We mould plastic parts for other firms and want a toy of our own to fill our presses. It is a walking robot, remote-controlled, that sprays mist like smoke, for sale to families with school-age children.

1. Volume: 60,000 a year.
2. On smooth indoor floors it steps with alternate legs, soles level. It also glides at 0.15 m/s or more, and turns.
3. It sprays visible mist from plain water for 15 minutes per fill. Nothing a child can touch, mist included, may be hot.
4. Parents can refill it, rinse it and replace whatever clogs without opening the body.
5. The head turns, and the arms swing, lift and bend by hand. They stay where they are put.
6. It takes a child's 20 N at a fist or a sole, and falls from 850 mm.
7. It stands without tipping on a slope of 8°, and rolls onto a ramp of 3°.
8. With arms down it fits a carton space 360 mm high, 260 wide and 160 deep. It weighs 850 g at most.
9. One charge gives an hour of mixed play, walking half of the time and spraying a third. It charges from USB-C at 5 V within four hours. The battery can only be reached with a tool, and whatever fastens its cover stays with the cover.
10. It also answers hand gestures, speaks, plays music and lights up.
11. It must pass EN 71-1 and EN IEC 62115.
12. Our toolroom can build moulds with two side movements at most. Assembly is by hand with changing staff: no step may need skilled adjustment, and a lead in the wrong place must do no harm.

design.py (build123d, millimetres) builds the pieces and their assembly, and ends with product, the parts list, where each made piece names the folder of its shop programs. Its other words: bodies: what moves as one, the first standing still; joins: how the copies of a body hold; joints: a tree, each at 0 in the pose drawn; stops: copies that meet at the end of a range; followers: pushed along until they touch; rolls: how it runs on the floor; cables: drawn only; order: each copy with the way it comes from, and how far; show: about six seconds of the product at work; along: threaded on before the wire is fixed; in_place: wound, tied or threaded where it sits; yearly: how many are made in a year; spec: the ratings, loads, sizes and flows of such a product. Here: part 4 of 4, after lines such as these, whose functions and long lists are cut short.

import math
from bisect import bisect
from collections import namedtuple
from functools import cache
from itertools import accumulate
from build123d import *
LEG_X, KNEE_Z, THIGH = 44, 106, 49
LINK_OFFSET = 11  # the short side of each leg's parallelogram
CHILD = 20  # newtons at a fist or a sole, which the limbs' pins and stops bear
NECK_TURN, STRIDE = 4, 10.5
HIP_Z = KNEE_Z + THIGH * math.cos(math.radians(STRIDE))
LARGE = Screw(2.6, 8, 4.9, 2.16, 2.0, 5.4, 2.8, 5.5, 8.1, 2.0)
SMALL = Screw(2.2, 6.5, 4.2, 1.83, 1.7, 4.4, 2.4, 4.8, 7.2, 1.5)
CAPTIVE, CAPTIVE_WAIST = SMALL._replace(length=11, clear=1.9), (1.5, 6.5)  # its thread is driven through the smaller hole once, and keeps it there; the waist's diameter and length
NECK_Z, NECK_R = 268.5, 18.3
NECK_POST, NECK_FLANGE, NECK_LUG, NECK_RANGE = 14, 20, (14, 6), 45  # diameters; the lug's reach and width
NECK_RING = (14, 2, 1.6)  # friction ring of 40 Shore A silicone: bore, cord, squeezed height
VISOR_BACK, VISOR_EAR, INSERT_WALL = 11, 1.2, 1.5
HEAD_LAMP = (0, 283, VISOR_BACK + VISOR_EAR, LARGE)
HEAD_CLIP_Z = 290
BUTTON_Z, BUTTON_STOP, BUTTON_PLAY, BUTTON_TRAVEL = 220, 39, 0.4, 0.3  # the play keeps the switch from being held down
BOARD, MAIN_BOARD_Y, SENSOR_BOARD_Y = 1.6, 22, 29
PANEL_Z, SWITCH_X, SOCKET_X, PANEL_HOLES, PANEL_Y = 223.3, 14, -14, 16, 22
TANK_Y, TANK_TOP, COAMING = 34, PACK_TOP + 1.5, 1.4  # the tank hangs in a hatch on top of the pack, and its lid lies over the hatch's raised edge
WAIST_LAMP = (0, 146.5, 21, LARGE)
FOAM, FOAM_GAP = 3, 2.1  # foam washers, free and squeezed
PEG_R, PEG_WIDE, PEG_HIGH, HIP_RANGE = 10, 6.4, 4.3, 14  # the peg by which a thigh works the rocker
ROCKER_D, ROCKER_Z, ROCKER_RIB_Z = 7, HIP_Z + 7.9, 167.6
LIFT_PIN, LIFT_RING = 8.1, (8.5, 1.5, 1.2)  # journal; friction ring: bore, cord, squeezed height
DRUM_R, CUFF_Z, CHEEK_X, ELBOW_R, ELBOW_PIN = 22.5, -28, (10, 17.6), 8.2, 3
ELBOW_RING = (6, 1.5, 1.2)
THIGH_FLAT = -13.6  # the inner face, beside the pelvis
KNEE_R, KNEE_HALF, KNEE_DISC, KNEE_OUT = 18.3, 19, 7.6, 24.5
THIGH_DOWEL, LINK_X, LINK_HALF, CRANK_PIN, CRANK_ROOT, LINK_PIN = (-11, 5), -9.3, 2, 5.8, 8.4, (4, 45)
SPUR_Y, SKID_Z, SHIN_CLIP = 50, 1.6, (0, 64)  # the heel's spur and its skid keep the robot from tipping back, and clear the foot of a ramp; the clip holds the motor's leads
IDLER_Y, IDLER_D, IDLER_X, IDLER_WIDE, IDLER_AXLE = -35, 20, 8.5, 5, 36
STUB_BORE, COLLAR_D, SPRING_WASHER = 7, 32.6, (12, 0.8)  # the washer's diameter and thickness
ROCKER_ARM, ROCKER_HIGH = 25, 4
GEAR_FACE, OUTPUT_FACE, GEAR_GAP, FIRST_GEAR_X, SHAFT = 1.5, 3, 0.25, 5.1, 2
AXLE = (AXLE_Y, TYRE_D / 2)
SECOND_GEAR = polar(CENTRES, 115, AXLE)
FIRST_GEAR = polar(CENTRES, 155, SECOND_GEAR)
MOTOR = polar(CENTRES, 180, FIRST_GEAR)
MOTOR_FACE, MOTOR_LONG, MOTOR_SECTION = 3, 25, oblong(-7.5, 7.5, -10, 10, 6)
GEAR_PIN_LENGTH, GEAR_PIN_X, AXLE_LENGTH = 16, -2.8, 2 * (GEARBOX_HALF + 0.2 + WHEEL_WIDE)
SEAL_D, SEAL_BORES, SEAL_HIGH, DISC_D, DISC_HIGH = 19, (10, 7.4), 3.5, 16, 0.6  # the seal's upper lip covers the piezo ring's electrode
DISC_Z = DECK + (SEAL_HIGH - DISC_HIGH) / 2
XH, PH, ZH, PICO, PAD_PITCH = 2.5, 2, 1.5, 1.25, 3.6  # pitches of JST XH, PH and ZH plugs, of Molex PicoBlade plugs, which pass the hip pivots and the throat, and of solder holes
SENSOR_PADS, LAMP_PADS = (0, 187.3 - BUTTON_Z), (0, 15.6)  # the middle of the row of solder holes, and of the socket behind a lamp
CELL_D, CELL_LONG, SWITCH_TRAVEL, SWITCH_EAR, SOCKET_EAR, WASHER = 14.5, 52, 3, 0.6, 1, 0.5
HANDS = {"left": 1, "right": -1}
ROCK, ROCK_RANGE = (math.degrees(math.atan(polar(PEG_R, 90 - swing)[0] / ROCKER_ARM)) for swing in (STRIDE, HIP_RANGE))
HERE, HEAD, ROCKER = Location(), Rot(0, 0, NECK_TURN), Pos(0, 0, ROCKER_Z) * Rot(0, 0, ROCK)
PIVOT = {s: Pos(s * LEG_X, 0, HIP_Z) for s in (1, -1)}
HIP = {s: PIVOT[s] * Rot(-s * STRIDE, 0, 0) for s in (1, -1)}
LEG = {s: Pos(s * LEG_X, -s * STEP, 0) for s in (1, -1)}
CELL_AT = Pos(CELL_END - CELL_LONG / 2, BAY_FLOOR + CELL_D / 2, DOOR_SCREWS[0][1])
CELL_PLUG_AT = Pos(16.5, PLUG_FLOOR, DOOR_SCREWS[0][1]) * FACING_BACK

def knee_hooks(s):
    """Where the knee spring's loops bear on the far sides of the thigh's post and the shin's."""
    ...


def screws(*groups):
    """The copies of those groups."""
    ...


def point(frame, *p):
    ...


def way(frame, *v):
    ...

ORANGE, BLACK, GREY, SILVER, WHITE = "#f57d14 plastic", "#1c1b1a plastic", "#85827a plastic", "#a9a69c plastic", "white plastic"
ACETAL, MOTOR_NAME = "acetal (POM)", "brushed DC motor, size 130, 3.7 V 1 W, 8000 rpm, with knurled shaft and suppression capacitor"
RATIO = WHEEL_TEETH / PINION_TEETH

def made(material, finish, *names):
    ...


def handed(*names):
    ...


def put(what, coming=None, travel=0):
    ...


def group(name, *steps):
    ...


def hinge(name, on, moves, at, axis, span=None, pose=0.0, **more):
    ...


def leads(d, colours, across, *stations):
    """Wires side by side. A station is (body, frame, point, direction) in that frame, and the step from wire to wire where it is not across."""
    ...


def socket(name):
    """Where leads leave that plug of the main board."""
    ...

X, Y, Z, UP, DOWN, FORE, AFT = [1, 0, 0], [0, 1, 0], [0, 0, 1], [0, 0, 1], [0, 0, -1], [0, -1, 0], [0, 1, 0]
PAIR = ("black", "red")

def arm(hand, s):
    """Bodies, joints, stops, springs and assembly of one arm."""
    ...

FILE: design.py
def leg(hand, s):
    """Bodies, joints, gearing, leads and assembly of one leg."""
    k, side, out, inward, back = 1 + (s < 0), hand.capitalize(), [s, 0, 0], [-s, 0, 0], [-1, 0, 0]
    thigh_outer, thigh_inner, shin_outer, shin_inner = (f"{side} {name}-1" for name in ("thigh outer", "thigh inner", "shin outer", "shin inner"))
    case, lid, can, rotor, pinion, output, axle, idler_axle, sole, pivot, link, washer = (f"{name}-{k}" for name in (
        "Gearbox case", "Gearbox lid", "Motor can", "Motor rotor", "Motor pinion", "Output gear", "Drive axle", "Idler axle", "Sole", "Hip pivot", "Leg link", "Washer"))
    gears, pins = ([f"{name}-{k + n}" for n in (0, 2)] for name in ("Compound gear", "Gear pin"))
    wheels, tyres, idlers = ([f"{name}-{2 * k - n}" for n in (1, 0)] for name in ("Wheel", "Tyre", "Idler wheel"))
    thigh_of, shin_of, cap, link_pin, spring = f"{hand} thigh", f"{hand} shin", f"{side} hip cap-1", f"Link pin-{k}", f"Knee spring-{k}"
    shafts = (("axle", AXLE), ("second gear", SECOND_GEAR), ("first gear", FIRST_GEAR), ("rotor", MOTOR), ("idler", (IDLER_Y, IDLER_D / 2)))
    span, tag = (-HIP_RANGE, HIP_RANGE), MOTOR_FACE - MOTOR_LONG - 2.5
    return {
        "bodies": {thigh_of: [thigh_outer, thigh_inner, cap, *screws(f"{hand} thigh")], f"{hand} link": [link, link_pin],
                   shin_of: [shin_outer, shin_inner, sole, case, lid, can, *pins, *screws(f"{hand} shin", f"{hand} gearbox")],
                   f"{hand} axle": [axle, output, *wheels, *tyres], f"{hand} second gear": [gears[1]], f"{hand} first gear": [gears[0]], f"{hand} rotor": [rotor, pinion], f"{hand} idler": [idler_axle, *idlers]},
        "joins": [[a, b, "press"] for a, b in ((link_pin, link), (pinion, rotor), (output, axle), *((w, axle) for w in wheels), *zip(tyres, wheels), *((w, idler_axle) for w in idlers))] + [[cap, thigh_outer, "glue"]],
        # The feet's drives move hip, knee, link and rocker through the floor, and their gear drag holds them
        "joints": [hinge(f"{hand} hip", "trunk", thigh_of, point(PIVOT[s], THIGH_FLAT * s, 0, 0), back, span, s * STRIDE, holds_by="load"),
                   hinge(f"{hand} knee", thigh_of, shin_of, point(LEG[s], 0, 0, KNEE_Z), X, span, s * STRIDE, holds_by="load"),
                   hinge(f"{hand} link", "trunk", f"{hand} link", point(PIVOT[s], s * LINK_X, LINK_OFFSET, 0), back, span, s * STRIDE, holds_by="load"),
                   *(hinge(f"{hand} {name}", shin_of, f"{hand} {name}", point(LEG[s], 0, *at), X) for name, at in shafts)],
        "stops": [{"joint": f"{hand} hip", "at": end - s * STRIDE, "between": [thigh_inner, wall]} for end, wall in zip(span, ("Pelvis front-1", "Pelvis back-1"))],
        "loops": [{"between": [f"{hand} link", shin_of], "at": point(LEG[s], s * LINK_X, LINK_OFFSET, KNEE_Z), "axis": X},
                  {"between": ["rocker", thigh_of], "type": "slot", "at": point(HIP[s], s * (ROCKER_ARM - LEG_X), 0, PEG_R), "axis": X, "along": way(ROCKER, s * PEG_R, 0, -ROCKER_ARM)}],
        "springs": [{"copy": spring, **{end: [on, point(HERE, *at)] for end, on, at in zip(("from", "to"), (thigh_of, shin_of), knee_hooks(s))}}],
        "couples": [{"follows": f"{hand} {follows}", "drive": f"{hand} {drive}", "ratio": -RATIO, "between": between} for follows, drive, between in (
            ("second gear", "axle", [gears[1], output]), ("first gear", "second gear", gears), ("rotor", "first gear", [pinion, gears[0]]))],
        # 1 mN m at 8000 rpm through three greased stages of 90% each, and 1.7 mN m at the bridge's limit of 0.6 A; the tyres slip at 0.023 N m
        "drives": [{"joint": f"{hand} axle", "by": [can, rotor], "rated": 0.035, "peak": 0.065, "speed": 900}],
        "cables": leads(1, PAIR, (0, 1.2, 0), socket(f"{hand} motor"),
                        ("trunk", HERE, (s * 13, -4, 194), (-s * 0.2, 1, -0.8), (1.2, 0, 0)), ("trunk", HERE, (s * 11.2, 8, 178), DOWN, (1.2, 0, 0)), ("trunk", HERE, (s * 11.2, 8, 162), DOWN, (1.2, 0, 0)),
                        ("trunk", HERE, (s * 21, 0, HIP_Z), out, (0, 0, 1.2 * s)), ("trunk", HERE, (s * 40.5, 0, HIP_Z), out, (0, 0, 1.2 * s)), ("trunk", HERE, (s * (LEG_X + 0.5), 0, HIP_Z - 5), DOWN, (1.2, 0, 0)),
                        (thigh_of, HIP[s], (0, 3, -15), (0, 0.4, -1), (1.2, 0, 0)), (thigh_of, HIP[s], (0, 6, -27), DOWN, (1.2, 0, 0)), (thigh_of, HIP[s], (0, 5.9, -THIGH), DOWN, (1.2, 0, 0)),
                        (thigh_of, HIP[s], (0, -2.5, -THIGH - KNEE_R), DOWN, (1.2, 0, 0)), (shin_of, LEG[s], (s * 2.5, *SHIN_CLIP), DOWN, (0, 0.9, 0)), (shin_of, LEG[s], (-18, MOTOR[0], 46), (-0.8, 0, -1), (0, 2, 0)),
                        (shin_of, LEG[s], (tag, MOTOR[0], 37), DOWN, (0, 4.6, 0)), (shin_of, LEG[s], (tag, MOTOR[0], MOTOR[1] + 7.5), DOWN, (0, 4.6, 0))),
        "order": [group(
            f"{hand} leg", put(shin_outer),
            group(f"{hand} thigh", put(thigh_inner), put(pivot, inward, 45), group(f"{hand} link", put(link), put(link_pin, inward, 40)), put(f"@{hand} link", out, 50), put(washer, out, 25), put(screws(f"{hand} crank"), out, 30),
                  group(f"{hand} thigh cover", put(thigh_outer), put(cap, out, 25), put(spring, inward, 20)), put(f"@{hand} thigh cover", out, 30), put(screws(f"{hand} thigh"), inward, 35)),
            put(f"@{hand} thigh", inward, 55),
            group(f"{hand} running gear", put(case), put(pins, X, 20), group(f"{hand} motor", put([can, rotor]), put(pinion, X, 12)), put(f"@{hand} motor", X, 35), put(gears[0], X, 15), put(gears[1], X, 15),
                  group(f"{hand} output", put(axle), put(output, back, 35)), put(f"@{hand} output", X, 45), put(lid, X, 25), put(screws(f"{hand} gearbox"), back, 30),
                  *(step for n, (w, t, v) in enumerate(zip(wheels, tyres, (X, back))) for step in (put(w, v, 10), put(t, v, 10))), put(sole, DOWN, 15)),
            group(f"{hand} idlers", put(idler_axle), put(idlers[0], X, 15), put(idlers[1], back, 15)),
            put([f"@{hand} running gear", f"@{hand} idlers"], inward, 65), put(shin_inner, inward, 40), put(screws(f"{hand} shin"), inward, 45))]}


LIMBS = [limb(hand, s) for limb in (leg, arm) for hand, s in HANDS.items()]


def of_limbs(key):
    return [item for limb in LIMBS for item in limb.get(key, [])]


def slack(s):
    """A loop in a lead from the main board to the panel in the back."""
    return ((s * 22, -7, 226), UP), ((s * 20, -6, 248), UP), ((s * 18, 0, 255), AFT), ((s * 16, 6, 248), DOWN), ((s * 14, 6, 231), DOWN)


def trunk_leads(d, colours, name, *stations):
    return leads(d, colours, (1.2, 0, 0), socket(name), *((s if isinstance(s[0], str) else ("trunk", HERE, *s)) for s in stations))


product = {
    "name": "Walking mist-spraying toy robot",
    "yearly": 60000,
    "pieces": {
        **made("ABS", ORANGE, "Torso front", "Torso back", "Battery door", "Helmet front", "Helmet back", "Shoulder stub", "Sole", "Tank lid",
               *handed("armour front", "armour back", "forearm front", "forearm back", "thigh outer", "thigh inner", "shin outer", "shin inner")),
        **made("ABS", BLACK, "Power button", "Pelvis front", "Pelvis back", "Nozzle cap", "Speaker clamp", "Emitter shroud", *handed("collar trim", "upper arm front", "upper arm back", "hip cap")),
        **made("ABS", GREY, *handed("chest plate", "gauntlet front", "gauntlet back")), **made("ABS", SILVER, "Bezel"), **made("ABS", "#3a3733 plastic", *handed("finger block")),
        **made("ABS", WHITE, "Gearbox case", "Gearbox lid", "Wheel", "Water tank"),
        **made("PC", "#23202b plastic", "Visor"), **made("PC", "#0c0a10 plastic", "Sensor window"), **made("PC", "#14306e plastic", "Waist lens"),
        **made(ACETAL, WHITE, "Detent disc", "Hip rocker", "Leg link", "Motor pinion", "Compound gear", "Output gear", "Idler wheel"), **made(ACETAL, BLACK, "Hip pivot"),
        **made("TPE", "black rubber", "Tyre"), **made("silicone", "#f57d14 rubber", "Filler plug"), **made("cold-heading steel C10C", "nickel", "Drive axle", "Idler axle"),
        **made("spring steel", "spring steel", "Shoulder spring", "Knee spring"), **made("stainless steel 304", "stainless steel", "Wick spring"), **made("FR4", "green", "Main board", "Sensor board", "Lamp board"),
        "Screw": {"bought": f"TAPPING {LARGE.d}x{LARGE.length}"}, "Small screw": {"bought": f"TAPPING {SMALL.d}x{SMALL.length}"},
        "Elbow pin": {"bought": f"ISO2338 {ELBOW_PIN}x30"}, "Washer": {"bought": "ISO7089 M3"},
        "Door screw": {"bought": f"captive pan-head tapping screw {CAPTIVE.d} x {CAPTIVE.length}, waisted", "material": "steel", "finish": "zinc steel", "grams": 0.3,
                       "threads": [{"male": True, "d": CAPTIVE.d, "pitch": -0.8, "from": [0, 0, -CAPTIVE_WAIST[1]], "to": [0, 0, -CAPTIVE.length]}]},
        "Spring washer": {"bought": f"large steel washer M3, 3.2 x {SPRING_WASHER[0]} x {SPRING_WASHER[1]}", "material": "steel", "finish": "zinc steel", "grams": 0.65},
        "Gear pin": {"bought": f"ISO2338 {SHAFT}x{GEAR_PIN_LENGTH}"},
        "Link pin": {"bought": f"hardened dowel pin ISO 8734, {LINK_PIN[0]} x {LINK_PIN[1]}", "material": "bearing steel 100Cr6", "finish": "steel", "grams": 4.4},
        "Infrared emitter": {"bought": "infrared LED 3 mm, 940 nm 20 mA, narrow beam", "finish": "#23202b plastic", "grams": 0.1},
        **{f"{name} friction ring": {"bought": f"ORING {ring[0]}x{ring[1]}", "material": rubber} for name, ring, rubber in (("Neck", NECK_RING, "silicone"), ("Lift", LIFT_RING, "rubber EPDM"), ("Elbow", ELBOW_RING, "rubber EPDM"))},
        "Foam washer": {"bought": f"self-adhesive closed-cell foam washer 9 x 15 x {FOAM}", "material": "foam", "finish": "black foam", "grams": 0.05},
        "Motor can": {"bought": MOTOR_NAME, "material": "steel", "finish": "zinc steel", "grams": 12}, "Motor rotor": {"bought": MOTOR_NAME, "material": "steel", "finish": "copper", "grams": 5},
        "Cell": {"bought": "lithium-ion cell 14500, 3.7 V 0.6 Ah, with protection board, thermistor and lead", "finish": "blue plastic", "grams": 20},  # the thermistor works the protection board
        "Cell plug": {"bought": "keyed two-pin in-line plug and socket, 3 A", "finish": WHITE, "grams": 0.4},
        "Speaker": {"bought": "speaker 27 mm, 8 ohm 0.5 W", "finish": "zinc steel", "grams": 6},
        "Mist disc": {"bought": "ultrasonic mesh atomiser disc 16 mm, 108 kHz 1.5 W", "material": "stainless steel 316", "finish": "stainless steel", "grams": 0.7},
        "Disc seal": {"bought": "silicone seal ring for 16 mm atomiser disc", "material": "silicone", "finish": "white rubber", "grams": 0.7},
        "Wick": {"bought": "fibre humidifier wick 8 mm", "material": "felt", "finish": "white felt", "grams": 0.2},
        **{name: {"bought": "slide switch 1P2T 0.5 A with ears", "finish": finish, "grams": grams} for name, finish, grams in (("Slide switch", "zinc steel", 1), ("Slide switch knob", BLACK, 0.2))},
        **{name: {"bought": "tactile switch 6 x 6 x 5, 1.6 N, self-returning", "finish": BLACK, "grams": grams} for name, grams in (("Tact switch", 0.2), ("Tact switch plunger", 0.05))},
        "Charge socket": {"bought": "USB-C panel socket 5 V, two-wire, with 5k1 resistors", "finish": "nickel", "grams": 1.5}},
    "bodies": {"trunk": ["Torso front-1"], "head": ["Helmet front-1", "Helmet back-1", "Visor-1", "Lamp board-1", *screws("helmet", "head lamp")], "rocker": ["Hip rocker-1"],
               "button": ["Power button-1"], "plunger": ["Tact switch plunger-1"], "switch knob": ["Slide switch knob-1"], **{name: copies for limb in LIMBS for name, copies in limb["bodies"].items()}},
    # The tank is welded ultrasonically; the window and the hip caps are cemented.
    "joins": [["Tank lid-1", "Water tank-1", "weld"], ["Sensor window-1", "Torso front-1", "glue"], ["Filler plug-1", "Tank lid-1", "press"], ["Tact switch-1", "Sensor board-1", "solder"],
              ["Infrared emitter-1", "Sensor board-1", "solder"], ["Foam washer-1", "Speaker-1", "glue"], *of_limbs("joins")],
    "joints": [*of_limbs("joints"),
               hinge("neck", "trunk", "head", [0, 0, NECK_Z], Z, (-NECK_RANGE, NECK_RANGE), NECK_TURN, holds_by=["Neck friction ring-1", "Helmet front-1"]),
               hinge("rocker", "trunk", "rocker", [0, 0, ROCKER_Z], Z, (-ROCK_RANGE, ROCK_RANGE), ROCK, holds_by="load"),
               {"name": "button", "type": "slide", "on": "trunk", "moves": "button", "at": [0, -BUTTON_STOP, BUTTON_Z], "axis": Y, "range": [0, BUTTON_PLAY + BUTTON_TRAVEL]},
               {"name": "plunger", "type": "slide", "on": "trunk", "moves": "plunger", "at": [0, -SENSOR_BOARD_Y - 3, BUTTON_Z], "axis": Y, "range": [0, BUTTON_TRAVEL]},
               {"name": "switch", "type": "slide", "on": "trunk", "moves": "switch knob", "at": [SWITCH_X, PANEL_Y, PANEL_Z], "axis": X, "range": [0, SWITCH_TRAVEL]}],
    "stops": [*of_limbs("stops"), *({"joint": "neck", "at": end - NECK_TURN, "between": ["Helmet back-1", "Torso back-1"]} for end in (-NECK_RANGE, NECK_RANGE)),
              {"joint": "button", "at": 0, "between": ["Power button-1", "Torso front-1"]}, {"joint": "button", "at": BUTTON_PLAY + BUTTON_TRAVEL, "between": ["Power button-1", "Tact switch plunger-1"]},
              *({"joint": "plunger", "at": end, "between": ["Tact switch plunger-1", "Tact switch-1"]} for end in (0, BUTTON_TRAVEL)),
              *({"joint": "switch", "at": end, "between": ["Slide switch knob-1", "Slide switch-1"]} for end in (0, SWITCH_TRAVEL))],
    "followers": [*of_limbs("followers"), {"joint": "plunger", "between": ["Tact switch plunger-1", "Power button-1"], "toward": -1}],
    **{key: of_limbs(key) for key in ("loops", "couples", "springs", "drives")},
    "rolls": {"along": FORE, "wheels": [[f"{hand} {joint}", f"{name}-{2 * k + 1}"] for k, hand in enumerate(HANDS) for joint, name in (("axle", "Tyre"), ("idler", "Idler wheel"))]},
    # Rails. Cell, 3.7 V 0.6 Ah, cut off by its protection board at 3 A -> in-line plug -> resettable fuse, holding 1.5 A -> MOSFET, worked by the slide switch -> all loads, 1.93 A at the most. USB 5 V, 0.21 A -> MCP73831 -> cell.
    # Left and right motor, 0.35 A running: the two bridges of the DRV8833, which chop at 0.6 A; the controller reads their shunts and stops a stalled motor. 26 AWG pairs through the hip pivots and knees. No brakes or encoders.
    # Mist disc, 0.4 A from the cell and 0.5 A dry: MOSFET and tuned step-up stage, 68 V peak to peak, clamped at 87 and free of direct current, 28 AWG pair. Speaker, 0.2 A: the voice chip, 28 AWG pair.
    # Head and waist lamp, 10 mA each: controller outputs, 28 AWG pairs with a plug at each end. Button, infrared receiver and emitter: controller, five 28 AWG wires.
    # The slide switch cuts the drives; the button stops a move. Slit ribs in helmet and shins grip the leads that cross a joint. The leads from the torso's back lie in loops, so that they are plugged in with the shells 50 apart.
    "cables": [
        *of_limbs("cables"),
        *trunk_leads(1, PAIR, "cell", ((23, -6, 205), (0, 1, -0.4)), ((18, 4, 199), (-1, 0.3, 0), (0, 0, 1.2)), ((-14, 2, 199), (-1, 0, 0), (0, 1.2, 0)), ((-21, -2, 206), UP, (0, 1.2, 0)), ((-14, -6, 213), X, (0, 1.2, 0)),
                     ((-1, -6, 209), (1, 0.2, -0.3), (0, 0, 1.2)), ((6, 3.5, 207), AFT, (0, 0, 1.2)), ("trunk", CELL_PLUG_AT, (6.75, 0, 2.3), (-1, 0, 0), (0, 2, 0))),
        *leads(1, PAIR, (0, 0, 1.2), ("trunk", CELL_PLUG_AT, (-6.75, 0, 2.3), (-1, 0, 0), (0, 2, 0)), ("trunk", HERE, (26.6, 13, 207), AFT), ("trunk", CELL_AT, (CELL_LONG / 2, 0, 0), (-1, 1, 0))),
        *trunk_leads(1, PAIR, "charge", *slack(-1), ((SOCKET_X, PANEL_Y - 7.5, PANEL_Z), AFT, (3, 0, 0))),
        *trunk_leads(0.8, ("black", "white"), "switch", *slack(1), ((SWITCH_X - 1.5, PANEL_Y - 8.5, PANEL_Z), AFT, (3, 0, 0))),
        *trunk_leads(0.8, ("white", "blue"), "mist", ((9, -5, 234), DOWN), ((8, 3, 223), AFT), ((6, 11, 234), UP), ((1, 9, 257), UP), ((0, NECK_R - 2, DISC_Z + 0.2), AFT), ((0, TANK_Y - DISC_D / 2, DISC_Z + DISC_HIGH / 2), AFT)),
        *trunk_leads(0.8, ("yellow", "yellow"), "speaker", ((7.8, -4, 192), (0, 1, -0.8)), ((8.6, 8, 178), DOWN), ((8.6, 8, 170), DOWN), ((7.5, 20.7, 157), (0, 1, -0.5))),
        *trunk_leads(0.8, PAIR, "waist lamp", ((-16, -6, 203), (0.7, 0.4, -1)), ((-9.5, -8, 186), DOWN), ((-9.5, -8, 172), DOWN), ((-6, -11, 165), (1, -0.6, -0.3), (0.6, 1, 0)),
                     ((0, BOARD - WAIST_LAMP[2], WAIST_LAMP[1] + LAMP_PADS[1]), FORE, (PICO, 0, 0))),
        *trunk_leads(0.8, PAIR, "head lamp", ((-3, -5, 248), (0.2, 0.6, 1)), ((0, 0, 264), UP), ((0, 0, 278), UP), ("head", HEAD, (0, 2.5, HEAD_CLIP_Z), UP, (0.72, 0, 0)),
                     ("head", HEAD, (0, BOARD - VISOR_BACK, HEAD_LAMP[1] + LAMP_PADS[1]), FORE, (PICO, 0, 0))),
        *trunk_leads(0.8, ("blue", "black", "green", "yellow", "red"), "sensor", ((-2, -11, 193), (0.2, 0, -1), (2, 0, 0)), ((0, -19, 187.5), FORE, (3, 0, 0)),
                     ((0, BOARD - SENSOR_BOARD_Y, BUTTON_Z + SENSOR_PADS[1]), FORE, (PAD_PITCH, 0, 0)))],
    "order": [
        put("Torso front-1"), put(["Left collar trim-1", "Right collar trim-1", "Left chest plate-1", "Right chest plate-1"], FORE, 45), put(["Power button-1", "Sensor window-1", "Emitter shroud-1"], AFT, 60), put(screws("trims"), AFT, 50),
        group("sensor board", put("Sensor board-1"), put(["Tact switch-1", "Tact switch plunger-1"], FORE, 10), put("Infrared emitter-1", FORE, 10)), put("@sensor board", AFT, 45), put(screws("sensor board"), AFT, 45),
        put("Main board-1", AFT, 35), put(screws("main board"), AFT, 35),
        group("lower body", put("Pelvis front-1"), group("bezel", put("Bezel-1"), put("Waist lens-1", AFT, 15)), put("@bezel", FORE, 15), put(screws("bezel"), AFT, 40), put("Lamp board-2", AFT, 30), put(screws("waist lamp"), AFT, 35),
              *LIMBS[0]["order"], *LIMBS[1]["order"], group("legs", put("Hip rocker-1"), put("@left leg", X, 15), put("@right leg", [-1, 0, 0], 15)), put("@legs", AFT, 120),
              group("pelvis back", put("Pelvis back-1"), put("Speaker-1", FORE, 30), put("Foam washer-1", FORE, 25), put("Speaker clamp-1", FORE, 25), put(screws("speaker"), FORE, 30)), put("@pelvis back", AFT, 40), put(screws("pelvis"), AFT, 40)),
        put("@lower body", AFT, 60), *LIMBS[2]["order"], put("@left arm", AFT, 110), *LIMBS[3]["order"], put("@right arm", AFT, 110),
        group("torso back", put("Torso back-1"), put(["Slide switch-1", "Slide switch knob-1"], FORE, 40), put("Charge socket-1", FORE, 40), put(screws("panel"), FORE, 35),
              group("tank", put("Water tank-1"), put("Wick spring-1", UP, 30), put("Tank lid-1", UP, 25), put("Filler plug-1", UP, 10)), put("@tank", UP, 40), put(screws("tank"), UP, 15)),
        put("@torso back", AFT, 50), put(screws("torso"), AFT, 45), {"put": ["Neck friction ring-1"], "in_place": "opened"},
        group("face", put("Helmet front-1"), put("Visor-1", way(HEAD, *AFT), 30), put("Lamp board-1", way(HEAD, *AFT), 20), put(screws("head lamp"), way(HEAD, *AFT), 25)),
        put("@face", way(HEAD, *FORE), 35), put("Helmet back-1", way(HEAD, *AFT), 35), put(screws("helmet"), way(HEAD, *AFT), 35),
        put("Wick-1", UP, 30), group("disc", put("Mist disc-1"), {"put": ["Disc seal-1"], "in_place": "opened"}), put("@disc", UP, 8),
        {"put": ["Nozzle cap-1"], "path": [[0, 0, SEAL_HIGH + 1], [0, 35, 0]]}, put(screws("nozzle"), UP, 15),
        put("Cell plug-1", AFT, 40), put("Cell-1", AFT, 40), put("Battery door-1", AFT, 25), put(screws("door"), AFT, 25)],
    "show": [
        {"move": {"button": BUTTON_PLAY + BUTTON_TRAVEL}, "seconds": 0.2}, {"move": {"button": 0}, "light": True, "seconds": 0.2},
        {"move": {"roll": 40, "left hip": -2 * STRIDE, "left shoulder swing": 45, "right shoulder lift": -40}, "seconds": 0.8},
        {"move": {"roll": 80, "left hip": 0, "left shoulder swing": 0, "right shoulder swing": 30, "right elbow": 60}, "seconds": 0.8},
        {"move": {"roll": 120, "left hip": -2 * STRIDE, "left shoulder swing": 45, "right shoulder swing": -30, "neck": 35}, "seconds": 0.8},
        {"move": {"roll": 160, "left hip": 0, "left shoulder swing": 105, "left elbow": -50, "right shoulder swing": 75, "neck": -40}, "seconds": 1},
        {"move": {"roll": 340, "left shoulder lift": 45, "right shoulder lift": 0, "right elbow": 85, "neck": 0}, "seconds": 1.3},
        {"move": {"left shoulder swing": 0, "left shoulder lift": 0, "left elbow": 0, "right shoulder swing": 0, "right elbow": 0}, "seconds": 1}],
    "spec": {"size": [None, None, 320], "grams": 750, "volts": 3.7, "watts": 2, "run_hours": 1, "use": "toy", "drop_mm": 850,
             "loads": [{"joint": f"left {name}", "newtons": CHILD} for name in ("shoulder swing", "shoulder lift", "elbow", "hip")]}}
